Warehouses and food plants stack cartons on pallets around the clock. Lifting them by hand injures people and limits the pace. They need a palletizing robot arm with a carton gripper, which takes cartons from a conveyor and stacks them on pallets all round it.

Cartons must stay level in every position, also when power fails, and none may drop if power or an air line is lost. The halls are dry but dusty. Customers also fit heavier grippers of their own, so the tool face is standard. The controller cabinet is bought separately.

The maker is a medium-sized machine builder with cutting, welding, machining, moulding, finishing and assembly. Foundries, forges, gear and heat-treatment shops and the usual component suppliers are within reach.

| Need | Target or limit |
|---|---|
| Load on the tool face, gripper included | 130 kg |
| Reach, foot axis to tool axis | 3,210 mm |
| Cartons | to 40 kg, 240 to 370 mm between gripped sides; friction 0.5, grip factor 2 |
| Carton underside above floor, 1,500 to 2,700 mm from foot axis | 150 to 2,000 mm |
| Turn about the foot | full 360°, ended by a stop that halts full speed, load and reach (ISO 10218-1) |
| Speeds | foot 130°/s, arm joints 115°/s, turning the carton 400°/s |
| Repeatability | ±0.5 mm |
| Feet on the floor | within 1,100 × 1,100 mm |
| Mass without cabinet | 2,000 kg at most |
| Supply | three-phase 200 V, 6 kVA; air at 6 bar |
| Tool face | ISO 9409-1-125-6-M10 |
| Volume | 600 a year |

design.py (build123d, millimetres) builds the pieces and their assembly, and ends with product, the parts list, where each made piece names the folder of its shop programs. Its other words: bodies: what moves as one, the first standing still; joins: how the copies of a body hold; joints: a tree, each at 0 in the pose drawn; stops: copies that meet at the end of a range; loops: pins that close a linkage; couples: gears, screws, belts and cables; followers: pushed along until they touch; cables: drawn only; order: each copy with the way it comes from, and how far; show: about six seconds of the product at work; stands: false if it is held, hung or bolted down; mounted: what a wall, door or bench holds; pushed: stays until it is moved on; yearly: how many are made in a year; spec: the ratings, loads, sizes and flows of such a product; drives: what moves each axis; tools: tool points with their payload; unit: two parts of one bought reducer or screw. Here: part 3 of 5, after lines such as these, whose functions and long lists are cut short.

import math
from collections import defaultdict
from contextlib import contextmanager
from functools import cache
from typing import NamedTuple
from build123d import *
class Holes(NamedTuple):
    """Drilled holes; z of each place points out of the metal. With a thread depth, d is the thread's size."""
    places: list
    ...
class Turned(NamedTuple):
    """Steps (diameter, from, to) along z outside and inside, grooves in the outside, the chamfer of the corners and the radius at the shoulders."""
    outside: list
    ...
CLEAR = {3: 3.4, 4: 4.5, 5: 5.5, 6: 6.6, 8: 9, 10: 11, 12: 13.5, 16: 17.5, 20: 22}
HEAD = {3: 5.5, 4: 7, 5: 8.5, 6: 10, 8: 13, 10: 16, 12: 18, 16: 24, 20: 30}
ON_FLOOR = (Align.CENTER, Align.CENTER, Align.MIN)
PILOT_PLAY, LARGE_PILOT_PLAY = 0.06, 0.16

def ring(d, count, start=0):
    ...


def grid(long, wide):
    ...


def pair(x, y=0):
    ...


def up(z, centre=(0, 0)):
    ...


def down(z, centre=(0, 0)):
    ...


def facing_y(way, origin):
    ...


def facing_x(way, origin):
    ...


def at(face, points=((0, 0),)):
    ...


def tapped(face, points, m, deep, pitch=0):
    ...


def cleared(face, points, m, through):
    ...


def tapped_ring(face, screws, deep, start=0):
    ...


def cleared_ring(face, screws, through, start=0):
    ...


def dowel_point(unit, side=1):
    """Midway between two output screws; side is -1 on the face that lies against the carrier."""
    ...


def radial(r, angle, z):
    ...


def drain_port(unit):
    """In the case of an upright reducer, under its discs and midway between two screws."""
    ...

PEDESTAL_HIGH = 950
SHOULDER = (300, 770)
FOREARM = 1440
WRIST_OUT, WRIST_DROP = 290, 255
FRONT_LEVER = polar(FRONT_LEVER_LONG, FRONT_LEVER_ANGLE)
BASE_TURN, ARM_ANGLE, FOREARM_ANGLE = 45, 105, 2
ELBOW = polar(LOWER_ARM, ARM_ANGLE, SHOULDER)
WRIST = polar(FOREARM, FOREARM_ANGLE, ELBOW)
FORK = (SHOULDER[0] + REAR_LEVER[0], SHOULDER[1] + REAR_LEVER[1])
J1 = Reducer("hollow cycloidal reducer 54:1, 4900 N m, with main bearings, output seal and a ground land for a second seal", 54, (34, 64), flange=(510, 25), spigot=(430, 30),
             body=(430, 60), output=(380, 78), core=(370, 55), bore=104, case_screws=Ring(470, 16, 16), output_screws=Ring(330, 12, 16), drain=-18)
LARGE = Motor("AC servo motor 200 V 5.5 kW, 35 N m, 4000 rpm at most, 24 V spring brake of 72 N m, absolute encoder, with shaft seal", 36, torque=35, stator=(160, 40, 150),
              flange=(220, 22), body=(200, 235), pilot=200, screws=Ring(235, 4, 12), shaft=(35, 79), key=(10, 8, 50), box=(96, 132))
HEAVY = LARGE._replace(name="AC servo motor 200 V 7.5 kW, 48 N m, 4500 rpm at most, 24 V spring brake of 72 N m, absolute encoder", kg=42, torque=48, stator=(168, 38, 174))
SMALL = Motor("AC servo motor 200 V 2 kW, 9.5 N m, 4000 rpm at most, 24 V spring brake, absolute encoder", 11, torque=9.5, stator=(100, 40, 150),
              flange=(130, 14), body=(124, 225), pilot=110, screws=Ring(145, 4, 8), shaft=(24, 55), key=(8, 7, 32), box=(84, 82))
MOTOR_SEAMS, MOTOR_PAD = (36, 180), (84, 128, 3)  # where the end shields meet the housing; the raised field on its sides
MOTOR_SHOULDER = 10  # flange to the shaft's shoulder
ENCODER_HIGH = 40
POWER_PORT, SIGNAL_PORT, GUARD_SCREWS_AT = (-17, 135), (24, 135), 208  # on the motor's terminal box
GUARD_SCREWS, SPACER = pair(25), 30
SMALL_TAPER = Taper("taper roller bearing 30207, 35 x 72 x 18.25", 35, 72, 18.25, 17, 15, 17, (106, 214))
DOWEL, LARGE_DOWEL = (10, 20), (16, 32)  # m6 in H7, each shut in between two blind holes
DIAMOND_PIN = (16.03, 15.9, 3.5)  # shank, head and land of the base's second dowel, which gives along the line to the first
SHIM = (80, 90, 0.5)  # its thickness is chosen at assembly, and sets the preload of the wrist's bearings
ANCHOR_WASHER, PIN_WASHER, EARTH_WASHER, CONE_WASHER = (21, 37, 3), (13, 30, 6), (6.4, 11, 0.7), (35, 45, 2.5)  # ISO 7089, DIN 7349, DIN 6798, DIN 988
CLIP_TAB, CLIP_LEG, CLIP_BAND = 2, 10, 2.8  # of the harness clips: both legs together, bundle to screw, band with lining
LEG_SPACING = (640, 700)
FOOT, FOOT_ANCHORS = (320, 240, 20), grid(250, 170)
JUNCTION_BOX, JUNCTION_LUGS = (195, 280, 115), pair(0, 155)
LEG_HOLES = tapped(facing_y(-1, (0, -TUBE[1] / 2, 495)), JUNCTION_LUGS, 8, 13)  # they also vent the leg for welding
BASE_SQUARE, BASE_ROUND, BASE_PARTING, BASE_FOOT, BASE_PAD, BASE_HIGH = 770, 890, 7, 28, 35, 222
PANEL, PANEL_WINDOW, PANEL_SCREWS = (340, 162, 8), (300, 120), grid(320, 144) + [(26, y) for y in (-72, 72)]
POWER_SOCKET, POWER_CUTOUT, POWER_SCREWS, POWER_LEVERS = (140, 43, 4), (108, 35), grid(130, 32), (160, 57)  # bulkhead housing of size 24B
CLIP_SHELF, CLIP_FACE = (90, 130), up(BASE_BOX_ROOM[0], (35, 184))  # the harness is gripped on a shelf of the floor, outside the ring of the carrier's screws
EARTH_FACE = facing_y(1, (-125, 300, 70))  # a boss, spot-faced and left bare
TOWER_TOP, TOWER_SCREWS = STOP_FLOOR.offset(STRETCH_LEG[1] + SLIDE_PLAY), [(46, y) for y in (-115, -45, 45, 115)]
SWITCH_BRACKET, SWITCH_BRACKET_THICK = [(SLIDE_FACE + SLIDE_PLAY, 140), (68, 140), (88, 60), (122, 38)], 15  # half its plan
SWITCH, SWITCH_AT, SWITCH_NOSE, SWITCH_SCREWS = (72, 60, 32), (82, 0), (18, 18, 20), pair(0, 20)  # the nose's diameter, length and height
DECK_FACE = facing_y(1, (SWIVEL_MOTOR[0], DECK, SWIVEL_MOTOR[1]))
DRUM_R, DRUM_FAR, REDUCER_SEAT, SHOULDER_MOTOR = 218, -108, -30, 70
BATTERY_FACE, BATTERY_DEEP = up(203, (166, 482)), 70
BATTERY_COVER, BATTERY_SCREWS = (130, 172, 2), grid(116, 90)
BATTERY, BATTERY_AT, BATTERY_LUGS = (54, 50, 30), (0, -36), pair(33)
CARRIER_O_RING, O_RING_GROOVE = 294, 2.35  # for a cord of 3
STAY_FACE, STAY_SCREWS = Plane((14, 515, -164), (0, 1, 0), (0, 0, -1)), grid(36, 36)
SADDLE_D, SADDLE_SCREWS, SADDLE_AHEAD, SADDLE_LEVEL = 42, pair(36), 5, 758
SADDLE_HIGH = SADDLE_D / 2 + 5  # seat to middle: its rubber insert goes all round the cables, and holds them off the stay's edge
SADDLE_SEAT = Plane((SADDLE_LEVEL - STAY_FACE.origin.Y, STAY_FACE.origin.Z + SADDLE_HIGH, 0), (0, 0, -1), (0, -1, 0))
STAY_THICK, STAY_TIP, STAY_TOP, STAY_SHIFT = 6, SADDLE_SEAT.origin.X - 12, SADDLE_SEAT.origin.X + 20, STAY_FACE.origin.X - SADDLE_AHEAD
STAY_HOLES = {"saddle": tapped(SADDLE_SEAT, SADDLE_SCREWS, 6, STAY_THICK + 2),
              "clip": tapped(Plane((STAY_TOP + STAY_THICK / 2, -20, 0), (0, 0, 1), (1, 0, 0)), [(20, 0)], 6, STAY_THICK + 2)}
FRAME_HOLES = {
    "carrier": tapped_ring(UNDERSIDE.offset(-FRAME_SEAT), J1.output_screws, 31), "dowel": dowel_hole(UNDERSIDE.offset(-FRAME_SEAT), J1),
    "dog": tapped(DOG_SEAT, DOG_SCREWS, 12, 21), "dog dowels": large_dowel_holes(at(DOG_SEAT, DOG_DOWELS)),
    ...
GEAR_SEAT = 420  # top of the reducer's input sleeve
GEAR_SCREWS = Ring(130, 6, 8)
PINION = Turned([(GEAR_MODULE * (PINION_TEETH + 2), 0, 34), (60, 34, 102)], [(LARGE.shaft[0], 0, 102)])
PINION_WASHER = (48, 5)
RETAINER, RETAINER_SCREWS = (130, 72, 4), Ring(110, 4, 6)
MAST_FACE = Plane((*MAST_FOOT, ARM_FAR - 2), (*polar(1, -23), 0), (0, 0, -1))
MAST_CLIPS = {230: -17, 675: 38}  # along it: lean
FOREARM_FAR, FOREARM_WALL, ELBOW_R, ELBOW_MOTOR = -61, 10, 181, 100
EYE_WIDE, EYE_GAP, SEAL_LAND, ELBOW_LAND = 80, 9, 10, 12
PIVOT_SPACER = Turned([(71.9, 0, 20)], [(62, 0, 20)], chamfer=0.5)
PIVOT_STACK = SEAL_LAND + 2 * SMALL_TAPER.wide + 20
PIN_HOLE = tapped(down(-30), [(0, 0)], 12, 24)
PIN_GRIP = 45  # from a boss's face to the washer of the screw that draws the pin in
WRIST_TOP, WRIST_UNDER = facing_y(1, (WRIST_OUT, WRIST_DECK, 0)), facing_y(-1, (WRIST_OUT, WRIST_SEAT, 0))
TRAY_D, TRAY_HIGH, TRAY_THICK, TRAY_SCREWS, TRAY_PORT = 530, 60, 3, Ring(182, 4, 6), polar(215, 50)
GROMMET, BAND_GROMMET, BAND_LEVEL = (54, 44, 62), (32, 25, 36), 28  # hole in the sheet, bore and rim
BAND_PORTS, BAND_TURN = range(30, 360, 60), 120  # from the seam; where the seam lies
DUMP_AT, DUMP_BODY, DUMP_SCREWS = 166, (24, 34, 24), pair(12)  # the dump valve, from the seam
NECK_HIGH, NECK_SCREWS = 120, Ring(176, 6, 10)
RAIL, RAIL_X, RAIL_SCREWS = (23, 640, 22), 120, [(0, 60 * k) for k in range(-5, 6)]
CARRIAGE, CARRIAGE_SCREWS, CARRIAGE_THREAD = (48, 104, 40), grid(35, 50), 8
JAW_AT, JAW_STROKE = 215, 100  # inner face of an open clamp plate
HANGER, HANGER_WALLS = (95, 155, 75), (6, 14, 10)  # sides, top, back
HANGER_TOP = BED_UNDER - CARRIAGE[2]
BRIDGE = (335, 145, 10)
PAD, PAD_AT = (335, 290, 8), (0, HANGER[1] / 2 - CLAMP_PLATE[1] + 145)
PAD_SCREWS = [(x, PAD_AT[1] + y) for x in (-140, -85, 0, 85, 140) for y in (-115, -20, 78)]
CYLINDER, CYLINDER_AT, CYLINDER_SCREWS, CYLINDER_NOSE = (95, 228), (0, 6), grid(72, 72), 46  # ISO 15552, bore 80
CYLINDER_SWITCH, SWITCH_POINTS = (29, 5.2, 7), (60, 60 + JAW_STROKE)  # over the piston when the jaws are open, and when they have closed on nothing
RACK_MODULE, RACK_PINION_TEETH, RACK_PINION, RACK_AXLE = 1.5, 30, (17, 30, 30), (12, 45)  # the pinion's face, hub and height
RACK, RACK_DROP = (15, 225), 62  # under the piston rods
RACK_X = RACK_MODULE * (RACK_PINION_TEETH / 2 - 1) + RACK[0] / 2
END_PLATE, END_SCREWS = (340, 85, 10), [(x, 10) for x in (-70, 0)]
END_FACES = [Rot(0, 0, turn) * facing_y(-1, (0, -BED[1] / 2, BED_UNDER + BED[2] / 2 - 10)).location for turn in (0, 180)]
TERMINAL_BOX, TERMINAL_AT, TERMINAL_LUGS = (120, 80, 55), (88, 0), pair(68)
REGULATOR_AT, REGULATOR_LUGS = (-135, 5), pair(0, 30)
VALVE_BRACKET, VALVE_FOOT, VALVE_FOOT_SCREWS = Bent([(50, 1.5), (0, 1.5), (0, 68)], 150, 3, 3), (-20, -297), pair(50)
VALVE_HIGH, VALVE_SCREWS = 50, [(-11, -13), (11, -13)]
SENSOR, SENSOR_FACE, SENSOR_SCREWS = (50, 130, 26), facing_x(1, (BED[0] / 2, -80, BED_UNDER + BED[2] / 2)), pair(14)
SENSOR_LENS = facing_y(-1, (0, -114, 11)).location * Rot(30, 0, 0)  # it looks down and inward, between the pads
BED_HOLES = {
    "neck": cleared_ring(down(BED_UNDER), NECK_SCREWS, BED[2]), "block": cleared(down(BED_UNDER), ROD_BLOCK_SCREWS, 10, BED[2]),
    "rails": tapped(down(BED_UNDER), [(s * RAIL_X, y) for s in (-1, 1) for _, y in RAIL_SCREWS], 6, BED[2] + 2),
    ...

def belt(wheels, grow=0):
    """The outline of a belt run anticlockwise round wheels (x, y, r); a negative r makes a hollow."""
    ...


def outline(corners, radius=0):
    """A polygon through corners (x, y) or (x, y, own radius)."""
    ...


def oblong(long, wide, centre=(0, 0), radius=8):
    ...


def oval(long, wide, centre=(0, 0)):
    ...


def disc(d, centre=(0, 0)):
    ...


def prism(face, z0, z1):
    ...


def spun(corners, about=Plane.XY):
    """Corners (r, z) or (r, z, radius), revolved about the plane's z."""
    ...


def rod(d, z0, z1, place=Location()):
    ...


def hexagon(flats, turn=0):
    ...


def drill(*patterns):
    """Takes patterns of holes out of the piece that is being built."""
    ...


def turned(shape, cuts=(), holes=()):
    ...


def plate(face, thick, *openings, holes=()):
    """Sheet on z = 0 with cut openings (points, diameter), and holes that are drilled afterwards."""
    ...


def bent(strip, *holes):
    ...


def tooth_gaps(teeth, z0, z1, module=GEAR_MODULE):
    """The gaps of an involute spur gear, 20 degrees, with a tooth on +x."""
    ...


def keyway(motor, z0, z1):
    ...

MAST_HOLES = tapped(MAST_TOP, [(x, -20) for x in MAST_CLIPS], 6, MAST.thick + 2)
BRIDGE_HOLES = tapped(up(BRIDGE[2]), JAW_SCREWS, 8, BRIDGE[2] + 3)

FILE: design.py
PAD_HOLES = Holes(at(down(0), [(x, -y) for x, y in PAD_SCREWS]), CLEAR[5], PAD[2] + 1, sink=13.2)


def make_cylinder_bridge():
    screws = [(x, y + CYLINDER_AT[1]) for x, y in CYLINDER_SCREWS]
    other_rack, own_rack = [(x, CYLINDER_AT[1] - RACK_DROP) for x in (-RACK_X, RACK_X)]
    return plate(oblong(*BRIDGE[:2], (0, -5), 5), BRIDGE[2], ([CYLINDER_AT], 45.5), (screws, CLEAR[10]), ([own_rack], CLEAR[8]), ([other_rack], RACK[0] + 3), holes=[BRIDGE_HOLES])


def make_clamp_pad():
    return plate(oblong(*PAD[:2], PAD_AT, 5), PAD[2], holes=[PAD_HOLES])


VALVE_FACE = Plane((-VALVE_BRACKET.thick / 2, VALVE_HIGH, 0), (0, 0, 1), (-1, 0, 0))
VALVE_HOLES = cleared(VALVE_FACE, VALVE_SCREWS, 4, VALVE_BRACKET.thick)


def make_valve_bracket():
    return bent(VALVE_BRACKET, cleared(Plane((32, VALVE_BRACKET.thick, 0), (0, 0, 1), (0, 1, 0)), VALVE_FOOT_SCREWS, 6, VALVE_BRACKET.thick), VALVE_HOLES)


# ================================================================ Bought parts
def threads(*patterns):
    """The tapped holes of a bought part."""
    return [{"male": False, "d": h.d, "pitch": h.pitch, "from": place.position, "to": (place * Pos(0, 0, -h.thread)).position} for h in patterns for place in h.places]


def stud(d, pitch, long):
    return [{"male": True, "d": d, "pitch": pitch, "from": [0, 0, 0], "to": [0, 0, -long]}]


def lathed(corners, *extras, holes=()):
    with BuildPart() as part:
        add([spun(corners), *extras])
        if holes:
            drill(*holes)
    return part.part


def make_screw(standard, m, long):
    r = m / 2
    head, top = {
        "ISO4762": ([(r, 0), (HEAD[m] / 2, 0), (HEAD[m] / 2, 0.9 * m), (HEAD[m] / 2 - 0.1 * m, m)], m),
        "ISO7380": ([(r, 0), (1.75 * r, 0), (1.7 * r, 0.15 * m), (1.35 * r, 0.4 * m), (0.9 * r, 0.55 * m)], 0.55 * m),
        "ISO10642": ([(r, -1.24 * r), (2.24 * r, 0)], 0),
    }[standard]
    with BuildPart() as screw:
        add(spun([(0, -long), (r - 0.5, -long), (r, 0.5 - long), *head, (0, top)]))
        add(prism(hexagon((0.8 if standard == "ISO4762" else 0.62) * m), top - 0.45 * m, top), mode=Mode.SUBTRACT)
    return screw.part


def make_washer(bore, d, thick):
    return plate(disc(d), thick, ([(0, 0)], bore))


def make_shim_ring():
    return plate(disc(SHIM[1] - 0.2), SHIM[2], ([(0, 0)], SHIM[0]))


def make_spacer():
    return plate(disc(12), SPACER, ([(0, 0)], 6.4))


def make_valve_nut():
    with BuildPart() as nut:
        add([prism(hexagon(7), 0, 3.2), rod(6.6, 3.2, 5)])
        add(rod(4, 0, 5), mode=Mode.SUBTRACT)
    return nut.part


def make_dowel(size=DOWEL):
    return turned(Turned([(size[0], 0, size[1])], chamfer=size[0] / 10))


def make_diamond_pin(ground=DIAMOND_PIN, size=LARGE_DOWEL):
    """Four flats leave its head two lands, which face along y."""
    (shank, head, land), (d, long), slope = ground, size, math.tan(math.radians(30))
    neck, tip = long / 2 - 1, (math.sqrt(head ** 2 - land ** 2) + land / slope) / 2
    with BuildPart() as pin:
        Cylinder(shank / 2, neck, align=ON_FLOOR)
        Cylinder(head / 2, long, align=ON_FLOOR)
        rims = pin.edges().group_by(Axis.Z)
        chamfer(rims[0] + rims[-1], d / 10)
        with BuildSketch(up(neck)):
            Circle(d)
            Polygon((tip * slope, 0), (0, tip), (-tip * slope, 0), (0, -tip), align=None, mode=Mode.SUBTRACT)
        extrude(amount=long - neck, mode=Mode.SUBTRACT)
    return pin.part


RING_TERMINAL_HOLE = 6.4  # hole in the ring
RING_TERMINAL_B = 12  # ring's outer diameter
RING_TERMINAL_T = 1  # ring thickness
RING_TERMINAL_F = 13  # from the stud's axis to the sleeve
RING_TERMINAL_H = 13.5  # sleeve length
RING_TERMINAL_BARREL = 5.6  # barrel's outer diameter; its bore is BARREL - 2 T
RING_TERMINAL_BARRELL = 6.2  # barrel length
RING_TERMINAL_SLEEVE = 6.7  # sleeve diameter before crimping


def make_ring_terminal_terminal():
    with BuildPart() as terminal:
        with BuildSketch():
            Circle(RING_TERMINAL_B / 2)
            with Locations((RING_TERMINAL_F / 2 - 0.1, 0)):
                Rectangle(RING_TERMINAL_F - 0.2, 0.85 * RING_TERMINAL_BARREL)  # the neck, which runs into the barrel
            Circle(RING_TERMINAL_HOLE / 2, mode=Mode.SUBTRACT)
        extrude(amount=RING_TERMINAL_T)
        with BuildSketch(Plane.YZ.offset(RING_TERMINAL_F - 0.8)):
            with Locations((0, RING_TERMINAL_BARREL / 2)):
                Circle(RING_TERMINAL_BARREL / 2)
                Circle(RING_TERMINAL_BARREL / 2 - RING_TERMINAL_T, mode=Mode.SUBTRACT)
        extrude(amount=RING_TERMINAL_BARRELL)
    return terminal.part


def make_ring_terminal_sleeve():
    with BuildPart() as sleeve:
        with BuildSketch(Plane.YZ.offset(RING_TERMINAL_F)):
            with Locations((0, RING_TERMINAL_BARREL / 2)):
                Circle(RING_TERMINAL_SLEEVE / 2)
                Circle(RING_TERMINAL_BARREL / 2 + 0.03, mode=Mode.SUBTRACT)
        extrude(amount=RING_TERMINAL_H)
        fillet(sleeve.edges().filter_by(GeomType.CIRCLE).group_by(Axis.X)[-1].sort_by(SortBy.RADIUS)[-1], 0.2)
    return sleeve.part


def make_o_ring(bore, cord=3):
    with BuildPart() as o_ring:
        Torus((bore + cord) / 2, cord / 2)
    return o_ring.part


def make_eye_bolt():
    return lathed([(0, -30), (8.5, -30), (10, -28.5), (10, 0), (20, 0), (20, 6), (5, 14), (0, 14)], Solid.make_torus(28, 8, Plane((0, 0, 35), z_dir=(0, 1, 0))))


GREASE_NIPPLE_D = 10  # thread, major diameter
GREASE_NIPPLE_DEEP = 5.5  # length of the thread
GREASE_NIPPLE_AF = 11  # hexagon, across flats
GREASE_NIPPLE_BODY = 3  # height of the hexagon
GREASE_NIPPLE_ANGLE = 0  # the head's lean from the thread's axis
GREASE_NIPPLE_Z = 3  # height at which the head's axis leaves the thread's
GREASE_NIPPLE_OUT = 0  # along the head's axis to its foot
GREASE_NIPPLE_HEAD = 6.5  # diameter of the head's bead, which the coupler grips


def make_grease_nipple_nipple():
    lean = math.radians(GREASE_NIPPLE_ANGLE)
    along = (math.sin(lean), 0, math.cos(lean))
    with BuildPart() as nipple:
        Cylinder(GREASE_NIPPLE_D / 2, GREASE_NIPPLE_DEEP, align=(Align.CENTER, Align.CENTER, Align.MAX))
        chamfer(nipple.edges().group_by(Axis.Z)[0], 0.6)
        with BuildSketch():
            RegularPolygon(GREASE_NIPPLE_AF / 2, 6, major_radius=False, rotation=30)  # a flat faces +x
        extrude(amount=GREASE_NIPPLE_BODY)
        with BuildSketch(Plane(origin=(0, 0, GREASE_NIPPLE_Z), x_dir=(along[2], 0, -along[0]), z_dir=(0, -1, 0))):  # half the head
            f = GREASE_NIPPLE_OUT
            Polygon((0, 0), (3, 0), (3, f), (2.45, f + 1.4), (2.45, f + 2.8), (GREASE_NIPPLE_HEAD / 2, f + 3.8), (GREASE_NIPPLE_HEAD / 2, f + 4.9), (1.6, f + 7.5), (0, f + 7.5), align=None)
        revolve(axis=Axis((0, 0, GREASE_NIPPLE_Z), along))
        with Locations(Plane(origin=(0, 0, GREASE_NIPPLE_Z), x_dir=(along[2], 0, -along[0]), z_dir=along).offset(GREASE_NIPPLE_OUT + 7.5)):
            Cylinder(1, 1, mode=Mode.SUBTRACT)
            with Locations((0, 0, -0.9)):
                Sphere(0.9)  # the ball that closes it
        with Locations((0, 0, -GREASE_NIPPLE_DEEP)):
            Cylinder(1.25, GREASE_NIPPLE_DEEP + GREASE_NIPPLE_Z, align=(Align.CENTER, Align.CENTER, Align.MIN), mode=Mode.SUBTRACT)
    return nipple.part


def make_drain_plug():
    with BuildPart() as plug:
        add(spun([(0, -8), (5, -8), (5, 0), (7, 0), (7, 3), (0, 3)]))
        add(prism(hexagon(5), -2, 3), mode=Mode.SUBTRACT)
    return plug.part


def make_taper_plug():
    """Its thread is drawn parallel"""
    with BuildPart() as plug:
        add(spun([(0, -8), (4.5, -8), (5, -7.5), (5, 0), (0, 0)]))
        add(prism(hexagon(5), -4, 0), mode=Mode.SUBTRACT)
    return plug.part


BLANKING_PLUGS = {"Blanking plug": (20, 34), "Small blanking plug": (12, 28)}  # thread and head


def make_blanking_plug(m, head):
    with BuildPart() as plug:
        add(spun([(0, -12), (m / 2, -12), (m / 2, 0), (head / 2, 0), (head / 2, 5, 2), (0, 5)]))
        add(prism(hexagon(8), -1, 5), mode=Mode.SUBTRACT)
    return plug.part


def make_buffer(d, long):
    return lathed([(0, -10), (5, -10), (5, 0), (d / 2, 0), (d / 2, long, 3), (0, long)])


def make_shaft_seal(d, od, wide):
    r, room = d / 2, (od - d) / 2
    case = [(0.93, 0), (1, 0.1), (1, 0.9), (0.93, 1), (0.72, 1), (0.72, 0.28)]
    lip = [(0.3, 0.28), (0.25, 0.42), (0.4, 0.6), (0.4, 0.75), (0.3, 0.95), (0.23, 0.95), (0, 0.75), (0, 0.68), (0.2, 0.28), (0.22, 0)]
    return lathed([(r + a * room, b * wide) for a, b in case] + [(r + a * wide, b * wide) for a, b in lip])


TAPER_ANGLE = 14


def taper_apex(bearing):
    """Where the cones of both raceways and of the rollers meet on the axis."""
    return bearing.cup - (bearing.od / 2 - 3.5) / math.tan(math.radians(TAPER_ANGLE))


def make_bearing_cup(bearing):
    race = [(0.04 + (z - taper_apex(bearing)) * math.tan(math.radians(TAPER_ANGLE)), z) for z in (bearing.cup, 0)]
    return lathed([(bearing.od / 2, 0, 1.5), (bearing.od / 2, bearing.cup), *race])


def make_bearing_cone(bearing):
    apex, lean = taper_apex(bearing), TAPER_ANGLE - bearing.taper
    front, low, high = bearing.wide - bearing.cone, bearing.wide - 0.87 * bearing.cone, bearing.wide - 0.19 * bearing.cone
    r_low, r_high = [(z - apex) * math.tan(math.radians(lean - bearing.taper)) + 0.3 for z in (low, high)]
    ends = [(z - apex) / math.cos(math.radians(lean)) for z in (low, high - 1.5)]
    roller = Pos(0, 0, apex) * Rot(0, lean, 0) * Solid.make_cone(*[s * math.tan(math.radians(bearing.taper)) for s in ends], ends[1] - ends[0], Plane.XY.offset(ends[0]))
    return lathed([(bearing.bore / 2, front), (r_low, front), (r_low, low), (r_high, high), (r_high + 3, high), (r_high + 3, bearing.wide), (bearing.bore / 2, bearing.wide, 1.5)],
                  *[Rot(0, 0, 360 * (k + 0.5) / bearing.rollers) * roller for k in range(bearing.rollers)])


def make_gear_bearing_outer():
    return lathed([(46.5, 0), (50, 0), (50, 10), (46.5, 10), (46.5, 7.2), (47.54, 6.2), (47.54, 3.8), (46.5, 2.8)])


def make_gear_bearing_inner():
    return lathed([(40, 0), (43.5, 0), (43.5, 10), (40, 10)], Solid.make_torus(45, 2.5, Plane.XY.offset(5)))  # its balls as a ring


def make_locknut(d, od, high):
    with BuildPart() as nut:
        add(spun([(d / 2, 0), (od / 2 - 3, 0), (od / 2, 1.5), (od / 2, high), (d / 2, high)]))
        with PolarLocations(od / 2, 4, 45):
            Box(4, 5, 3 * high, mode=Mode.SUBTRACT)
    return nut.part


RING_PINS = 40


def pilot_radius(d):
    return (d - (LARGE_PILOT_PLAY if d > 200 else PILOT_PLAY)) / 2


def make_reducer_case(unit):
    """The pin housing, with its flange, the groove of its O-ring and the outer races of both main bearings."""
    r, pin, pilot = unit.core[0] / 2 + 0.05, unit.core[0] / 30, pilot_radius(unit.spigot[0])
    (flange, thick), (spigot, back), (body, front) = [(d / 2, z) for d, z in (unit.flange, unit.spigot, unit.body)]
    groove = [(spigot + 2.1, 0), (spigot + 2.1, O_RING_GROOVE), (spigot + 6.2, O_RING_GROOVE), (spigot + 6.2, 0)]
    pins = [rod(pin, -3, thick - 7, Pos(p)) for p in ring(2 * r + 1.2 * pin, RING_PINS, 4.5)]
    return lathed([(r, -back), (spigot - 1, -back), (pilot, 1 - back), (pilot, 0), *groove, (flange, 0), (flange, thick), (body, thick), (body, front), (r, front),
                   (r, thick - 6), (r + 0.7 * pin, thick - 6), (r + 0.7 * pin, -4), (r, -4)], *pins,
                  holes=[cleared_ring(up(thick), unit.case_screws, thick)] + ([drain_port(unit)] if unit.drain else []))


def carrier_holes(unit):
    face = up(unit.output[1])
    if unit is J1:
        return [tapped_ring(down(-unit.core[1]), RETAINER_SCREWS, 12), cleared_ring(face, unit.output_screws, unit.output[1] + unit.core[1])]
    return [tapped_ring(face, unit.output_screws, 1.5 * unit.output_screws.m + 5)]


def make_reducer_carrier(unit):
    """The carrier with its main bearings; its two cycloid discs are drawn round and centred"""
    (r, back), (out, face), bore, middle = (unit.core[0] / 2, unit.core[1]), (pilot_radius(unit.output[0]), unit.output[1]), unit.bore / 2 + 0.05, unit.flange[1] / 2 - 5
    discs = [corner for z in (-5, middle, unit.flange[1] - 5) for corner in ((r, z - 0.5), (r - 5, z - 0.5), (r - 5, z + 0.5), (r, z + 0.5))]
    if unit is J1:
        outer, inner, floor = CARRIER_O_RING / 2 + 4, CARRIER_O_RING / 2, face - O_RING_GROOVE
        inside = [(outer, face), (outer, floor), (inner, floor), (inner, face), (bore, face), (bore, 20), (40, 20), (40, 8 - back), (44.2, 8 - back), (44.2, -back)]
        rim = [(r - 3, -back), (r, 8 - back)]  # leads into the lower seal
    else:
        inside, rim = [(0, face), (0, 28), (bore, 28), (bore, -back)], [(r, -back)]
    return lathed([*rim, *discs, (r, unit.body[1] + 0.1), (out, unit.body[1] + 0.1), (out, face - 1), (out - 1, face), *inside],
                  holes=[*carrier_holes(unit), Holes(at(up(face), [dowel_point(unit)]), DOWEL[0], DOWEL[1] / 2)])


INPUT_SLEEVE_HOLES = tapped_ring(up(GEAR_SEAT - BASE_HIGH), GEAR_SCREWS, 14)


def make_swivel_reducer_input():
    top, r = GEAR_SEAT - BASE_HIGH, J1.bore / 2
    return lathed([(42, 20.1), (r, 20.1), (r, top - 14), (75, top - 14), (75, top), (46.98, top), (46.98, top + 5), (46, top + 6), (42, top + 6)], holes=[INPUT_SLEEVE_HOLES])


INPUT_TIP = {LARGE: 31, HEAVY: 31, SMALL: 115}  # from the motor shaft's end to the head of the screw


def make_input_gear(unit, motor):
    """Its teeth lie inside the reducer and are left plain"""
    (d, long), r = motor.shaft, unit.bore / 2
    tip = -long - INPUT_TIP[motor]
    with BuildPart() as gear:
        add(spun([(d / 2, -MOTOR_SHOULDER), (r, -MOTOR_SHOULDER), (r, tip + 16), (r - 6, tip + 12), (r - 6, tip), (4.5, tip), (4.5, -long - 1), (d / 2, -long - 1)]))
        add(keyway(motor, -long - 1, 0), mode=Mode.SUBTRACT)
    return gear.part


def box_face(motor):
    return facing_y(-1, (0, -motor.box[1], 0))


def motor_holes(motor):
    faces, half = [facing_y(-1, (0, -motor.box[1], GUARD_SCREWS_AT))], motor.body[0] / 2
    if motor is not SMALL:
        faces += [facing_y(1, (0, half, GUARD_SCREWS_AT)), *[facing_x(s, (s * half, 0, GUARD_SCREWS_AT)) for s in (-1, 1)]]
    return [tapped(box_face(motor), [POWER_PORT], 32, 10, 1.5), tapped(box_face(motor), [SIGNAL_PORT], 20, 10, 1.5), *[tapped(face, GUARD_SCREWS, 6, 10) for face in faces]]


def motor_rooms(motor):
    """Radius of the room inside, and where the winding and the brake lie along it"""
    d, z0, z1 = motor.stator
    return d / 2, (z0, z1), (max(185, z1 + 22), motor.body[1] - 12)


def make_motor_housing(motor):
    (flange, thick), (wide, long), journal = motor.flange, motor.body, motor.shaft[0] / 2 + 4.05
    r, winding, brake = motor_rooms(motor)
    notch = motor.screws.d / 2 * math.sqrt(0.5) - HEAD[motor.screws.m] / 2 - 4
    with BuildPart() as housing:
        with BuildSketch():
            square = Rectangle(flange, flange)
            chamfer(square.vertices(), flange / 8 - 4)
        extrude(amount=thick)
        with BuildSketch(up(thick)) as section:
            Rectangle(wide, wide)
            with GridLocations(2 * notch + 100, 2 * notch + 100, 2, 2):
                RectangleRounded(100, 100, 14, mode=Mode.SUBTRACT)
        extrude(amount=long - thick)
        chamfer(housing.faces().sort_by(Axis.Z)[-1].edges(), 3)
        with BuildSketch(*[up(z) for z in MOTOR_SEAMS]):
            Rectangle(wide + 2, wide + 2)
            add(Face(section.sketch_local.wire().offset_2d(-1)), mode=Mode.SUBTRACT)
        extrude(amount=1.5, mode=Mode.SUBTRACT)
        add([radial(wide / 2, a, sum(MOTOR_SEAMS) / 2) * prism(oblong(MOTOR_PAD[0] * wide / 200, MOTOR_PAD[1], radius=4), 0, MOTOR_PAD[2]) for a in (0, 90, 180)])
        add([prism(oblong(motor.box[0], 50, (0, 25 - motor.box[1]), 4), 108, long - 6), rod(motor.pilot - PILOT_PLAY, -4, 0)])
        add(spun([(0, -4), (journal, -4), (journal, 24), (r, 24), (r, winding[1] + 16), (journal, winding[1] + 16), (journal, brake[0]), (r, brake[0]), (r, brake[1]),
                  (journal, brake[1]), (journal, long), (0, long)]), mode=Mode.SUBTRACT)
        if motor is not SMALL:
            add(spun([(102.1, 0), (106.2, 0), (106.2, O_RING_GROOVE), (102.1, O_RING_GROOVE)]), mode=Mode.SUBTRACT)
        drill(cleared_ring(up(thick), motor.screws, thick, 45), *motor_holes(motor))
    return housing.part


def make_motor_stator(motor):
    r, (z0, z1), _ = motor_rooms(motor)
    return lathed([(0.6 * r, z0), (0.7 * r, z0), (0.7 * r, z0 - 12, 3), (0.92 * r, z0 - 12, 3), (0.92 * r, z0), (r, z0),
                   (r, z1), (0.92 * r, z1), (0.92 * r, z1 + 12, 3), (0.7 * r, z1 + 12, 3), (0.7 * r, z1), (0.6 * r, z1)])


def shaft_hole(motor):
    return tapped(down(-motor.shaft[1]), [(0, 0)], 8, 20)


def key_place(motor):
    return Plane((motor.shaft[0] / 2 + 3 - motor.key[1], 0, 5 + motor.key[2] / 2 - motor.shaft[1]), (0, 0, 1), (1, 0, 0)).location

def make_motor_rotor(motor):
    (d, long), (r, (z0, z1), brake) = motor.shaft, motor_rooms(motor)
    journal, magnets, disc_at = d / 2 + 4, 0.6 * r - 0.7, brake[0] + 6
    with BuildPart() as rotor:
        add(spun([(0, -long), (d / 2 - 1, -long), (d / 2, 1 - long), (d / 2, -MOTOR_SHOULDER), (journal, -MOTOR_SHOULDER), (journal, 24.1), (journal + 4, 24.1), (journal + 4, z0),
                  (magnets, z0), (magnets, z1), (journal + 4, z1), (journal + 4, z1 + 15.9), (journal, z1 + 15.9), (journal, disc_at), (r - 10, disc_at), (r - 10, disc_at + 4),
                  (journal, disc_at + 4), (journal, motor.body[1] - 1), (5, motor.body[1] - 1), (5, motor.body[1] + 20), (0, motor.body[1] + 20)]))
        add(key_place(motor) * make_key(motor), mode=Mode.SUBTRACT)
        drill(shaft_hole(motor))
    return rotor.part


def make_motor_brake(motor):
    r, _, (z0, z1) = motor_rooms(motor)
    bore = motor.shaft[0] / 2 + 6
    return lathed([(bore, z0), (r, z0), (r, z1), (bore, z1), (bore, z0 + 10.2), (r - 8, z0 + 10.2), (r - 8, z0 + 5.8), (bore, z0 + 5.8)])


def make_motor_encoder(motor):
    r, z = 0.3 * motor.body[0] + 6, motor.body[1]
    return lathed([(5.1, z), (r, z), (r - 2, z + ENCODER_HIGH, 5), (0, z + ENCODER_HIGH), (0, z + 22), (5.1, z + 22)])


def make_key(motor):
    return plate(oval(motor.key[2], motor.key[0]), motor.key[1])


PLUG_BEND = 26  # height of an angled plug's outlet


def make_plug(thread, cable, long):
    """A keyed round connector with its receptacle, which screws into a metric gland thread."""
    r, tail = thread / 2, cable / 2 + 0.5
    return lathed([(0, -8), (r, -8), (r, 0), (r + 3, 0), (r + 3, 5), (r + 1, 5), (r + 1, 8), (r + 5, 8), (r + 5, 22), (r + 1, 24), (tail + 4, long - 4), (tail + 4, long), (tail, long),
                   (tail, long - 6), (0, long - 6)])


def make_power_socket():
    """A bulkhead housing with six power pins, six small ones for the brakes, and two locking levers, which are drawn fixed"""
    (_, wide, flange), (over, across) = POWER_SOCKET, POWER_LEVERS
    pivot, grip = (38, 15), (over / 2 - 5, 34)
    with BuildPart() as housing:
        for side in (facing_y(-1, (0, 0, 0)).location, Rot(0, 0, 180) * facing_y(-1, (0, 0, 0)).location):
            add([side * prism(belt([(*pivot, 8), (*grip, 5), (34, 40, 5)]), s * across / 2, s * (across / 2 - 4)) for s in (-1, 1)])
            add([rod(8, 1 - across / 2, across / 2 - 1, side * Pos(point)) for point in (pivot, grip)])
        add([prism(oblong(*POWER_SOCKET[:2], radius=4), 0, flange), prism(oblong(120, wide, radius=5), 0, 28), prism(oblong(106, 33, radius=3), -PANEL[2], 0)])
        add(prism(oblong(*POWER_CUTOUT, radius=3), 10, 28), mode=Mode.SUBTRACT)
        with BuildSketch(up(10)):
            with GridLocations(24, 16, 3, 2):
                Circle(3)
            with GridLocations(88, 9, 2, 3):
                Circle(1.25)
        extrude(amount=15)
        drill(cleared(up(flange), POWER_SCREWS, 4, flange))
    return housing.part


def make_angled_plug(thread, cable):
    r, outlet = thread / 2, Plane((0, 0, PLUG_BEND), z_dir=(1, 0, 0)).location
    with BuildPart() as plug:
        add([spun([(0, -8), (r, -8), (r, 0), (r + 4, 0), (r + 4, 12), (r + 1, 13), (r + 1, PLUG_BEND + r, 4), (0, PLUG_BEND + r)]), rod(cable + 5, 0, r + 16, outlet)])
        add(rod(cable + 1, r + 10, r + 17, outlet), mode=Mode.SUBTRACT)
    return plug.part


def make_coupler():
    return lathed([(4.5, -85), (9, -85), (11, -60), (15, -52), (15, -30), (17.5, -30), (17.5, 18), (20, 18), (20, 30), (15, 30), (15, 70), (11, 78), (9, 105), (4.5, 105), (4.5, 99), (0, 99), (0, -79), (4.5, -79)])


def make_air_coupling():
    return lathed([(6.1, -30), (9, -30), (9, -18), (12.5, -16), (12.5, 16), (9, 18), (9, 30), (6.1, 30), (6.1, 24), (4, 24), (4, -24), (6.1, -24)])


def make_dump_valve():
    half, (thick, wide, long) = [(0, 24), (6.1, 24), (6.1, 30), (10, 30)], DUMP_BODY
    return lathed(half + [(r, -z) for r, z in half[::-1]], prism(oblong(thick, wide, radius=2), -long / 2, long / 2),
                  holes=[Holes([Pos(0, 0, 30)], 8, 60), cleared(facing_x(1, (thick / 2, 0, 0)), DUMP_SCREWS, 4, thick)])


CABLE_TIE_BUNDLE = 26  # diameter of the bundle that it is drawn round
CABLE_TIE_W = 7.6  # strap width
CABLE_TIE_T = 1.6  # strap thickness
CABLE_TIE_HEAD_L = 11.8  # head length, along the strap
CABLE_TIE_HEAD_W = 12  # width over all, across the head or its screw eye
CABLE_TIE_HEAD_H = 7.6  # head height, outward from the bundle
CABLE_TIE_HOLE = 0  # screw hole in the eye, 0 without one
CABLE_TIE_EYE_T = 0  # thickness of the eye, 0 without one


def make_cable_tie_tie():
    r = CABLE_TIE_BUNDLE / 2
    with BuildPart() as tie:
        with Locations((-r - CABLE_TIE_T / 2, 0, -r - CABLE_TIE_HEAD_H / 2)):
            Box(CABLE_TIE_HEAD_L, CABLE_TIE_HEAD_W, CABLE_TIE_HEAD_H)
            fillet(tie.edges().filter_by(Axis.Z), CABLE_TIE_HEAD_L / 5)
            fillet(tie.faces().sort_by(Axis.Z)[0].edges(), CABLE_TIE_T / 3)
            Box(CABLE_TIE_T * 2, CABLE_TIE_W + 0.6, CABLE_TIE_HEAD_H, mode=Mode.SUBTRACT)  # the slot for the tail
            Box(CABLE_TIE_T, CABLE_TIE_W, CABLE_TIE_HEAD_H)  # the tail, cut flush
        with BuildSketch(Plane.XZ):  # the strap leaves the head sideways and comes back down into it
            Circle(r + CABLE_TIE_T)
            with Locations((-(r + CABLE_TIE_T) / 2, -(r + CABLE_TIE_T) / 2)):
                Rectangle(r + CABLE_TIE_T, r + CABLE_TIE_T)
            Circle(r, mode=Mode.SUBTRACT)
            with Locations((-r / 2, -r / 2)):
                Rectangle(r, r, mode=Mode.SUBTRACT)
        extrude(amount=CABLE_TIE_W / 2, both=True)
        if CABLE_TIE_HOLE:  # the screw eye below the head, its back flush with the head's side, so that the tail runs along the wall
            with BuildSketch(Plane((-r - CABLE_TIE_T / 2 - CABLE_TIE_HEAD_L / 2, 0, -r - CABLE_TIE_HEAD_H - CABLE_TIE_HOLE), (0, 1, 0), (1, 0, 0))):
                Circle(CABLE_TIE_HOLE)
                with Locations((0, CABLE_TIE_HOLE / 2 + 0.5)):
                    Rectangle(1.4 * CABLE_TIE_HOLE, CABLE_TIE_HOLE + 1)
                Circle(CABLE_TIE_HOLE / 2, mode=Mode.SUBTRACT)
            extrude(amount=CABLE_TIE_EYE_T)
    return tie.part


def make_grommet(sheet, size=GROMMET):
    hole, bore, rim = [d / 2 for d in size]
    return lathed([(bore, -3, 2), (rim, -3, 2), (rim, 0), (hole, 0), (hole, sheet), (rim, sheet), (rim, sheet + 3, 2), (bore, sheet + 3, 2)])


def make_clip(d):
    r = d / 2 + CLIP_BAND
    with BuildPart() as clip:
        with BuildSketch(Plane.XZ):
            with Locations((-d / 2 - CLIP_LEG, r)):
                Circle(r)
                Circle(d / 2, mode=Mode.SUBTRACT)
            with Locations((7.5, 0)):
                Rectangle(d / 2 + CLIP_LEG + 7.5, CLIP_TAB, align=(Align.MAX, Align.MIN))
        extrude(amount=7.5, both=True)
        Cylinder(3.2, 3 * CLIP_TAB, mode=Mode.SUBTRACT)
    return clip.part


def make_saddle():
    with BuildPart() as saddle:
        with BuildSketch(Plane.XZ):
            Rectangle(2 * (SADDLE_SCREWS[1][0] + 7.5), CLIP_TAB, align=ON_FLOOR[1:])
            Rectangle(SADDLE_D + 2 * CLIP_BAND, SADDLE_HIGH, align=ON_FLOOR[1:])
            with Locations((0, SADDLE_HIGH)):
                Circle(SADDLE_D / 2 + CLIP_BAND)
                Circle(SADDLE_D / 2, mode=Mode.SUBTRACT)
        extrude(amount=7.5, both=True)
        with Locations(*SADDLE_SCREWS):
            Cylinder(CLEAR[6] / 2, 3 * CLIP_TAB, mode=Mode.SUBTRACT)
    return saddle.part


class Fitting(NamedTuple):
    """A push-in air fitting: thread (diameter, pitch, length), a body (diameter, length) behind each mouth, and a trunk over the thread."""
    name: str
    thread: tuple
    flats: float
    tube: float
    body: tuple
    mouths: list
    trunk: tuple = (13, 14)


G18, G14, G38, G18_PITCH, G_PITCH = 9.73, 13.16, 16.66, 0.907, 1.337  # pipe threads to ISO 228
LONG, ANGLED, FORKED = [Pos(0, 0, 26)], [Pos(30, 0, 17.5) * Rot(0, 90, 0)], [Pos(0, y, 24) for y in (-5.5, 5.5)]
TEED = [Pos(0, 0, 38), Pos(0, 26, 16) * Rot(-90, 0, 0)]  # the line from the valve, and the pilot line
FITTINGS = {
    "Check valve": Fitting("pilot-operated check valve G3/8 with hand release, for 8 mm tubes, swivelling, 10 bar", (G38, G_PITCH, 8), 22, 8, (13.8, 28), TEED, (21, 27)),
    "Cylinder fitting": Fitting("push-in pneumatic run tee G3/8, 8 mm tubes, swivelling, 10 bar", (G38, G_PITCH, 8), 20, 8, (13.8, 28), TEED, (15, 25)),
    "Straight fitting": Fitting("push-in pneumatic fitting G1/4, 12 mm tube, straight, 10 bar", (G14, G_PITCH, 7), 20, 12, (19.8, 21), LONG),
    "Angled fitting": Fitting("push-in elbow G1/4, 12 mm tube, swivelling, 10 bar", (G14, G_PITCH, 7), 16, 12, (21, 40.5), ANGLED),
    "Forked fitting": Fitting("push-in Y-branch G1/4 for two 8 mm tubes, 10 bar", (G14, G_PITCH, 7), 17, 8, (12, 16), FORKED),
    "Air bulkhead": Fitting("push-in pneumatic bulkhead union M20x1.5, 12 mm tube, 10 bar", (20, 1.5, 8), 24, 12, (19.8, 21), LONG),
}


def make_fitting(kind):
    (thread, _, screwed), (body, long) = kind.thread, kind.body
    with BuildPart() as fitting:
        add([rod(thread, -screwed, 0), rod(kind.trunk[0], 0, kind.trunk[1]), prism(hexagon(kind.flats), 0, 6), *[rod(body, -long, 0, mouth) for mouth in kind.mouths]])
        add(rod(0.7 * kind.tube + 0.4, -screwed, kind.tube + 5), mode=Mode.SUBTRACT)
        add([rod(d, z, 0, mouth) for mouth in kind.mouths for d, z in ((kind.tube + 0.2, -6), (0.7 * kind.tube, 2 - long))], mode=Mode.SUBTRACT)
    return fitting.part


def make_check_valve():
    with BuildPart() as valve:
        add([make_fitting(FITTINGS["Check valve"]), rod(8, 0, 7, radial(8, 0, 18))])  # its release button
    return valve.part


def make_silencer():
    return lathed([(3, -6), (G18 / 2, -6), (G18 / 2, 0), (5.5, 1), (5.5, 6), (0, 6), (0, 1), (3, 1)], prism(hexagon(13, 30), 0, 4))


HEXAGON_STANDOFF_MALE_M = 3  # both threads, major diameter
HEXAGON_STANDOFF_MALE_PITCH = 0.5  # thread pitch
HEXAGON_STANDOFF_MALE_L = 10  # length of the hexagon, the height that it gives
HEXAGON_STANDOFF_MALE_STUD = 6  # stud length
HEXAGON_STANDOFF_MALE_AF = 5.5  # width across flats
HEXAGON_STANDOFF_MALE_DEPTH = 6  # female thread depth


def make_hexagon_standoff_male_standoff():
    up, down = (Align.CENTER, Align.CENTER, Align.MIN), (Align.CENTER, Align.CENTER, Align.MAX)
    with BuildPart() as standoff:
        Cylinder(0.59 * HEXAGON_STANDOFF_MALE_AF, HEXAGON_STANDOFF_MALE_L, align=up)
        chamfer(standoff.edges().filter_by(GeomType.CIRCLE), 0.08 * HEXAGON_STANDOFF_MALE_AF)  # turned ends, which cut the hexagon's corners
        with BuildSketch():
            RegularPolygon(HEXAGON_STANDOFF_MALE_AF / 2, 6, major_radius=False, rotation=30)
        extrude(amount=HEXAGON_STANDOFF_MALE_L, mode=Mode.INTERSECT)
        with Locations((0, 0, HEXAGON_STANDOFF_MALE_L)):
            Cylinder(HEXAGON_STANDOFF_MALE_M / 2, HEXAGON_STANDOFF_MALE_DEPTH, align=down, mode=Mode.SUBTRACT)  # female thread, at its major diameter
        Cylinder(HEXAGON_STANDOFF_MALE_M / 2 - 0.65 * HEXAGON_STANDOFF_MALE_PITCH, 1.5 * HEXAGON_STANDOFF_MALE_PITCH, align=down)  # undercut
        with Locations((0, 0, -1.5 * HEXAGON_STANDOFF_MALE_PITCH)):
            Cylinder(HEXAGON_STANDOFF_MALE_M / 2, HEXAGON_STANDOFF_MALE_STUD - 1.5 * HEXAGON_STANDOFF_MALE_PITCH, align=down)  # stud
        chamfer(standoff.edges().group_by(Axis.Z)[0], 0.6 * HEXAGON_STANDOFF_MALE_PITCH)
    return standoff.part


def lugged_box(size, lugs, m, glands=()):
    """An enclosure with a screwed lid, two fixing lugs and cable glands (face, cable)."""
    long, wide, high = size
    with BuildPart() as box:
        with BuildSketch():
            RectangleRounded(long, wide, 6)
        extrude(amount=high)
        fillet(box.faces().sort_by(Axis.Z)[-1].edges(), 2)
        with BuildSketch(up(0.75 * high)):
            Rectangle(long + 2, wide + 2)
            RectangleRounded(long - 2, wide - 2, 5, mode=Mode.SUBTRACT)
        extrude(amount=1, mode=Mode.SUBTRACT)
        add([prism(belt([(*p, 1.4 * m) for p in lugs]), 0, 3), *[rod(cable + 9, 0, 20, face.location) for face, cable in glands]])
        drill(cleared(up(3), lugs, m, 3), Holes(at(up(high), grid(long - 18, wide - 18)), m + 2, 4), *[Holes(at(face.offset(20)), cable + 1, 6) for face, cable in glands])
    return box.part


JUNCTION_GLANDS = [(facing_y(1, (x, 140, 60)), 12) for x in (-55, 55)] + [(facing_x(1, (97.5, y, 60)), d) for y, d in ((50, 22), (-40, 12))]
TERMINAL_GLANDS = {lead: (facing_y(side, (x, side * TERMINAL_BOX[1] / 2, 22)), 7) for lead, x, side in (
    ("pressure", -44, 1), ("close", -22, 1), ("supply", 0, 1), ("open", 22, 1), ("carton", 44, 1), ("opened", -30, -1), ("empty", 0, -1))}


def make_junction_box():
    return lugged_box(JUNCTION_BOX, JUNCTION_LUGS, 8, JUNCTION_GLANDS)


def make_terminal_box():
    return lugged_box(TERMINAL_BOX, TERMINAL_LUGS, 4, TERMINAL_GLANDS.values())


def make_battery():
    return lugged_box(BATTERY, BATTERY_LUGS, 4)


SWITCH_GLAND = facing_y(1, (20, SWITCH[1] / 2, 18))


def make_zone_switch():
    d, long, level = SWITCH_NOSE
    with BuildPart() as switch:
        add(plate(oblong(*SWITCH[:2], radius=5), SWITCH[2], (SWITCH_SCREWS, CLEAR[5]), holes=[Holes(at(SWITCH_GLAND), 13, 6)]))
        add(rod(d, 0, long, radial(SWITCH[0] / 2, 180, level)))
    return switch.part


def make_carton_sensor():
    with BuildPart() as sensor:
        add(plate(oblong(*SENSOR[:2], (0, -55), 5), SENSOR[2], (SENSOR_SCREWS, CLEAR[4])))
        split(bisect_by=Plane(SENSOR_LENS), keep=Keep.BOTTOM)
        drill(Holes(at(facing_y(1, (0, 10, 13))), 7, 6), Holes([SENSOR_LENS], 16, 1))
    return sensor.part


SWITCH_LEAD = Pos(10, 0, CYLINDER_SWITCH[2])


def make_cylinder_switch():
    return plate(oblong(*CYLINDER_SWITCH[:2], radius=1), CYLINDER_SWITCH[2], holes=[Holes([SWITCH_LEAD], 3.4, 4)])


def rail_section(play=0):
    half, high = RAIL[0] / 2 + play, RAIL[2] + play
    side = [(half, 0), (half, 8), (half - 3, 11), (half - 3, 14), (half, 17), (half, high)]
    return Plane.XZ * outline(side + [(-x, y) for x, y in side[::-1]])


def make_rail():
    with BuildPart() as rail:
        extrude(rail_section(), amount=RAIL[1] / 2, both=True)
        with Locations(*at(up(RAIL[2]), RAIL_SCREWS)):
            CounterBoreHole(3.5, 5.5, 9, RAIL[2])
    return rail.part


CARRIAGE_HOLES = tapped(up(CARRIAGE[2]), CARRIAGE_SCREWS, 6, CARRIAGE_THREAD)


def make_carriage():
    with BuildPart() as carriage:
        add([prism(oblong(CARRIAGE[0], 78, radius=0), 5.5, CARRIAGE[2]), prism(oblong(CARRIAGE[0] - 2, CARRIAGE[1], radius=2), 6, CARRIAGE[2] - 1)])
        extrude(rail_section(0.04), amount=CARRIAGE[1], both=True, mode=Mode.SUBTRACT)
        drill(CARRIAGE_HOLES)
    return carriage.part


CYLINDER_PORTS = Holes([facing_y(-1, (0, -CYLINDER[0] / 2, z)).location for z in (22, CYLINDER[1] - 22)], G38, 11, 10, G_PITCH)
# The check valve sits in the clamping port itself, so that no tube lies between it and the air that holds the carton
CYLINDER_FITTINGS = {"Check valve": CYLINDER_PORTS.places[0], "Cylinder fitting": CYLINDER_PORTS.places[1] * Rot(0, 0, 180)}
CYLINDER_HOLES = [tapped(down(0), CYLINDER_SCREWS, 10, 17), tapped(up(CYLINDER[1]), CYLINDER_SCREWS, 10, 17), CYLINDER_PORTS]


def make_cylinder_body():
    """Its front face lies on z = 0 and its rod points to -z."""
    wide, long = CYLINDER
    with BuildPart() as body:
        with BuildSketch():
            RectangleRounded(wide - 3, wide - 3, 9)
            with PolarLocations(wide / 2 - 1.5, 4):
                Rectangle(6, 5.2, mode=Mode.SUBTRACT)
        extrude(amount=long)
        add([prism(oblong(wide, wide), 0, 40), prism(oblong(wide, wide), long - 40, long), rod(45, -27, long + 4)])
        add([rod(80, 40, long - 40), rod(25.1, -27, 40)], mode=Mode.SUBTRACT)
        drill(*CYLINDER_HOLES)
    return body.part


def make_cylinder_rod():
    shoulder, piston = -CYLINDER_NOSE - JAW_STROKE, CYLINDER[1] - 40 - JAW_STROKE
    return lathed([(0, shoulder - 40), (9, shoulder - 40), (10, shoulder - 39), (10, shoulder), (12.5, shoulder), (12.5, 40), (39.9, 40), (39.9, piston), (0, piston)])


RACK_HOLE = tapped(down(0), [(0, 0)], 8, 14)
RACK_MESH = JAW_AT - BRIDGE[2]  # from its screwed end to the pinion, with the jaws open


def make_rack():
    """It lies along z with its teeth toward -x."""
    pitch, slope, line = math.pi * RACK_MODULE, math.tan(math.radians(20)), RACK_MODULE - RACK[0] / 2
    flank = [(line + h * RACK_MODULE, pitch / 4 - h * RACK_MODULE * slope) for h in (-1.1, 1.25)]
    with BuildPart() as rack:
        add(turned(Turned([(RACK[0], 0, RACK[1])], chamfer=0.5), holes=[RACK_HOLE]))
        with BuildSketch(Plane.XZ):
            with Locations(*[(0, RACK_MESH + k * pitch) for k in range(-25, 4)]):
                add(outline(flank + [(x, -z) for x, z in flank[::-1]]))
        extrude(amount=RACK[0], both=True, mode=Mode.SUBTRACT)
    return rack.part


def make_rack_pinion():
    face, hub, high = RACK_PINION
    with BuildPart() as pinion:
        add(turned(Turned([(RACK_MODULE * (RACK_PINION_TEETH + 2), 0, face), (hub, face, high)], [(RACK_AXLE[0] + 0.05, 0, high)], chamfer=0.5)))
        add(tooth_gaps(RACK_PINION_TEETH, 0, face, RACK_MODULE), mode=Mode.SUBTRACT)
    return pinion.part


VALVE_EXHAUSTS = Holes(at(facing_y(-1, (0, -17.5, 11)), pair(19.5)), G18, 11, 10, G18_PITCH)
VALVE_GLANDS = {coil: facing_x(side, (side * 84.5, 31.5, 11)).location for coil, side in (("close", 1), ("open", -1))}
VALVE_PORTS = Holes([*at(facing_y(1, (0, 17.5, 11)), pair(11.25)), *at(facing_y(-1, (0, -17.5, 11)))], G14, 11, 10, G_PITCH)


def make_valve():
    with BuildPart() as valve:
        add([prism(oblong(95, 35, radius=1), 0, 22), *[prism(oblong(29, 55, (x, 15), 2), 0.5, 21.5) for x in (-62, 62)]])
        add([rod(16, -10, 0, gland) for gland in VALVE_GLANDS.values()])
        drill(VALVE_PORTS, VALVE_EXHAUSTS, cleared(up(22), VALVE_SCREWS, 4, 22), Holes(list(VALVE_GLANDS.values()), 7, 6))
    return valve.part


REGULATOR_PORTS = Holes([facing_x(s, (s * 22, 0, 24)).location for s in (-1, 1)], G14, 11, 10, G_PITCH)
GAUGE_GLAND = facing_y(1, (0, 38, 64)).location


def make_regulator():
    gauge = [(0, 40), (8, 40), (8, 50), (25, 52), (25, 78), (23, 78), (23, 76), (0, 76)]
    return lathed(gauge, prism(oblong(44, 42, radius=5), 0, 44), prism(oblong(44, 70, radius=5), 0, 3), rod(13, -16, 0, GAUGE_GLAND),
                  holes=[REGULATOR_PORTS, cleared(up(3), REGULATOR_LUGS, 4, 3), Holes([GAUGE_GLAND], 6, 6)])


# ================================================================ Where the links stand
FLIP = Rot(180, 0, 0)
PEDESTAL = Rot(0, 0, BASE_TURN)
BASE = PEDESTAL * Pos(0, 0, PEDESTAL_HIGH)
SWIVEL = Pos(0, 0, PEDESTAL_HIGH + BASE_HIGH)
FRAME = Pos(0, 0, PEDESTAL_HIGH) * Rot(90, 0, 0)
ARM = FRAME * Pos(SHOULDER) * Rot(0, 0, ARM_ANGLE)
LINK = FRAME * Pos(FORK) * Rot(0, 0, ARM_ANGLE)
PLATE = FRAME * Pos(ELBOW)
FORE = PLATE * Rot(0, 0, FOREARM_ANGLE)
ROD = PLATE * Pos(FRONT_LEVER) * Rot(0, 0, FOREARM_ANGLE)
HAND = FRAME * Pos(WRIST)
TOOL = HAND * facing_y(1, (WRIST_OUT, -WRIST_DROP, 0)).location
MOTORS = {
    "swivel": FRAME * DECK_FACE.location * Rot(0, 0, -90),
    "shoulder": FRAME * Pos(*SHOULDER, SHOULDER_MOTOR),
    "elbow": FORE * Pos(0, 0, ELBOW_MOTOR),
    "flange": HAND * WRIST_TOP.location,
}
ON_MAST = ARM * MAST_FACE.location * Rot(90, 0, 0)
ON_MAST_CLIPS = [ON_MAST * place * Rot(0, 0, -90 - lean) for place, lean in zip(MAST_HOLES.places, MAST_CLIPS.values())]
ON_STAY = FRAME * STAY_FACE.location * Rot(90, 0, 0) * Pos(0, 0, STAY_SHIFT)
BASE_CLIP, STAY_CLIP, SADDLE = BASE * CLIP_FACE.location, ON_STAY * STAY_HOLES["clip"].places[0], ON_STAY * SADDLE_SEAT.location
COVER_CLIP = FRAME * FRAME_HOLES["battery cover"].places[0] * Pos(0, 0, BATTERY_COVER[2] + SPACER) * Rot(0, 0, -90)
EARTH = BASE * EARTH_FACE.location * Rot(0, 0, -90)
TIES = [FORE * Plane(point, (-rise, 0, 1), (1, slope, rise)).location for point, slope, rise in (
    ((755, 34, 100), -0.25, 0), ((845, 15, 100), -0.17, 0), ((935, 2, 100), -0.12, 0), ((1268, 16, 118), 0.1, 0.25), ((FOREARM, 18, 143), -0.1, 0))]
LEGS = [PEDESTAL * Pos(x, y, FOOT[2]) * Rot(0, 0, turn) for (x, y), turn in zip(grid(*LEG_SPACING), (0, 180, 180, 180))]
JUNCTION = LEGS[0] * LEG_HOLES.places[0] * Pos(JUNCTION_LUGS[1])
JAWS = {jaw: TOOL * Rot(0, 0, turn) * facing_y(-1, (0, -JAW_AT, HANGER_TOP - HANGER[1] / 2)).location for jaw, turn in (("near jaw", 0), ("far jaw", 180))}
ZONE_SWITCH = BASE * TOWER_TOP.location * Pos(*SWITCH_AT, SWITCH_BRACKET_THICK)
CABINET_PLUGS = [PEDESTAL * facing_y(-1, (x, 560, 15)).location for x in (-60, -20)]
POCKET_FLOOR = FRAME * BATTERY_FACE.offset(-BATTERY_DEEP).location
BED_CLIPS = [TOOL * place for place in BED_HOLES["clips"].places]
NEAR_END = TOOL * END_FACES[0] * Pos(0, 0, END_PLATE[2])
ON_VALVE_BRACKET = TOOL * Plane((*VALVE_FOOT, -NECK_HIGH), (0, 1, 0), (1, 0, 0)).location
VALVE = ON_VALVE_BRACKET * VALVE_FACE.location
VALVE_OUTLETS, VALVE_INLET = [VALVE * port for port in VALVE_PORTS.places[:2]], VALVE * VALVE_PORTS.places[2] * Rot(0, 0, 180)
REGULATOR_OUTLET, REGULATOR_INLET = [NEAR_END * Pos(REGULATOR_AT) * port for port in REGULATOR_PORTS.places]
CYLINDER_SWITCHES = [JAWS["near jaw"] * Pos(CYLINDER_AT) * Plane((CYLINDER[0] / 2 - 4.5, 0, z), (0, 0, 1), (1, 0, 0)).location for z in SWITCH_POINTS]
BAND, BAND_EXIT = TOOL * Rot(0, 0, BAND_TURN), TOOL * radial(TRAY_D / 2 - TRAY_THICK, -90, BAND_LEVEL)
DUMP_VALVE = BAND * Rot(0, 0, DUMP_AT) * facing_y(1, ((TRAY_D + DUMP_BODY[0]) / 2, 0, BAND_LEVEL)).location

# ================================================================ Copies, in the order of assembly
PLACES, BODIES, SCREWS, JOINS, STEPS = defaultdict(list), defaultdict(list), {}, [], [[]]


def copy(name, body, place):
    PLACES[name].append(place)
    BODIES[body].append(f"{name}-{len(PLACES[name])}")
    return BODIES[body][-1]


def heading(place, way=(0, 0, 1)):
    return (place * Pos(way)).position - place.position


def step(copies, place, travel, way=(0, 0, 1)):
    STEPS[-1].append({"put": copies, "from": heading(place, way), "travel": travel})
    return copies


def put(name, body, places, travel=60, way=(0, 0, 1), join=None):
    """Fits copies of a piece, which come from way as their place sees it; join is (the other copy, how)."""
    places = places if isinstance(places, list) else [places]
    copies = step([copy(name, body, place) for place in places], places[0], travel, way)
    JOINS.extend([one, *join] for one in copies if join)
    return copies


@contextmanager
def built_aside(name, place, travel, way=(0, 0, 1)):
    STEPS.append([])
    yield
    steps = STEPS.pop()
    STEPS[-1].append({"group": name, "steps": steps})
    step(["@" + name], place, travel, way)


def screw_in(body, frame, holes, grip, long, standard="ISO4762", kind=None):
    """A screw in each tapped hole, with its head grip above the hole's mouth."""
    name = f"{kind or {'ISO4762': 'Cap', 'ISO7380': 'Button', 'ISO10642': 'Countersunk'}[standard]} screw M{holes.d}x{long}"
    SCREWS[name] = standard, holes.d, long
    put(name, body, [frame * place * Pos(0, 0, grip) for place in holes.places], long + 2)


def fit_reducer(name, unit, case_body, case, carrier_body, carrier, travel):
    """The pin is pressed in on the bench, with the carrier's back on the anvil and its lands along the circle of the screws."""
    put(f"{name} O-ring", case_body, case * Pos(0, 0, O_RING_GROOVE / 2), travel)
    pin = Plane((*dowel_point(unit), unit.output[1] - DOWEL[1] / 2), (*dowel_point(unit), 0), (0, 0, 1))
    with built_aside(f"{name.lower()} reducer", case, travel):
        parts = [copy(f"{name} reducer case", case_body, case), copy(f"{name} reducer carrier", carrier_body, carrier)]
        step(parts + ([copy("Swivel reducer input", "centre gear", carrier)] if unit is J1 else []), case, travel)
        put("Small diamond pin", carrier_body, carrier * pin.location, 30, join=(parts[1], "press"))


def fit_motor(joint, size, motor, body, gear, travel):
    place, rotor = MOTORS[joint], f"{joint} rotor"
    shaft = place * Rot(0, 0, PINION_TURN if joint == "swivel" else 0)
    if motor is not SMALL:
        put("Motor O-ring", body, place * Pos(0, 0, O_RING_GROOVE / 2), travel)
    with built_aside(f"{joint} motor", place, travel):
        step([copy(f"{size} motor {part}", body, place) for part in ("housing", "stator", "brake", "encoder")] + [copy(f"{size} motor rotor", rotor, shaft)], place, 60)
        put("Small key" if motor is SMALL else "Large key", rotor, shaft * key_place(motor), 20)
        if joint == "swivel":
            end = -MOTOR_SHOULDER - PINION.inside[0][2]
            put(gear, rotor, shaft * Pos(0, 0, end), 90, (0, 0, -1))
            put("Pinion washer", rotor, shaft * Pos(0, 0, end) * FLIP)
            screw_in(rotor, shaft, shaft_hole(motor), PINION_WASHER[1] - end - motor.shaft[1], 55)
        else:
            put(gear, rotor, shaft, 90, (0, 0, -1))
            screw_in(rotor, shaft, shaft_hole(motor), INPUT_TIP[motor], 130 if motor is SMALL else 45)


def fit_grease_ports(body, frame, holes):
    put("Grease nipple", body, frame * holes.places[1], 20)
    put("Drain plug", body, frame * holes.places[0], 20)


def fit_bearing(size, place, housing_body, housing, shaft_body, way, travel=110):
    """The cup sits N7; gives the cone."""
    cup, cone = step([copy(f"{size} bearing cup", housing_body, place), copy(f"{size} bearing cone", shaft_body, place)], place, travel, (0, 0, way))
    JOINS.append([cup, housing, "press"])
    return cone


def fill_link_eye(back, body, housing, pin_body):
    """Seal, two bearings back to back and their spacers; back is the eye's face toward the pin's collar, with z into the eye."""
    cup = SEAL_LAND + SMALL_TAPER.wide
    put("Pivot seal", body, back * Pos(0, 0, 1), 20, (0, 0, -1), (housing, "press"))
    fit_bearing("Small", back * Pos(0, 0, cup) * FLIP, body, housing, pin_body, -1)
    put("Pivot spacer", body, back * Pos(0, 0, cup), 90)
    put("Cone spacer", pin_body, back * Pos(0, 0, SEAL_LAND + SMALL_TAPER.cone), 90)
    fit_bearing("Small", back * Pos(0, 0, cup + PIVOT_SPACER.outside[0][2]), body, housing, pin_body, 1)

def fit_pin(body, boss, casting):
    put("Pivot pin", body, boss, join=(casting, "press"))
    put("Pin washer", body, boss * Pos(0, 0, -PIN_GRIP) * FLIP, 170)
    screw_in(body, boss, PIN_HOLE, PIN_GRIP + PIN_WASHER[2] - 30, 40)


def fit_large_dowels(body, frame, places, into, name="Large dowel"):
    put(name, body, [frame * place * Pos(0, 0, -LARGE_DOWEL[1] / 2) for place in places], 30, join=(into, "press"))


def close_eye(back, body, frame, holes, pin_body, cap="Pivot cap"):
    put("Cone washer", pin_body, back * Pos(0, 0, PIVOT_STACK), 30)
    put("Small locknut", pin_body, back * Pos(0, 0, PIVOT_STACK + CONE_WASHER[2]), 30)
    put(cap, body, back * Pos(0, 0, EYE_WIDE) * FLIP, 30, (0, 0, -1))
    screw_in(body, frame, holes, 5, 16)


def in_clip(place, d):
    """The middle of what a clip holds, with z along it."""
    return place * Pos(-d / 2 - CLIP_LEG, 0, d / 2 + CLIP_BAND) * Rot(90, 0, 0)


def fit_clip(body, place, d, long=8, standard="ISO7380"):
    put(f"Clip {d}", body, place, 20)
    screw_in(body, place, tapped(up(0), [(0, 0)], 6, long), CLIP_TAB, long, standard)
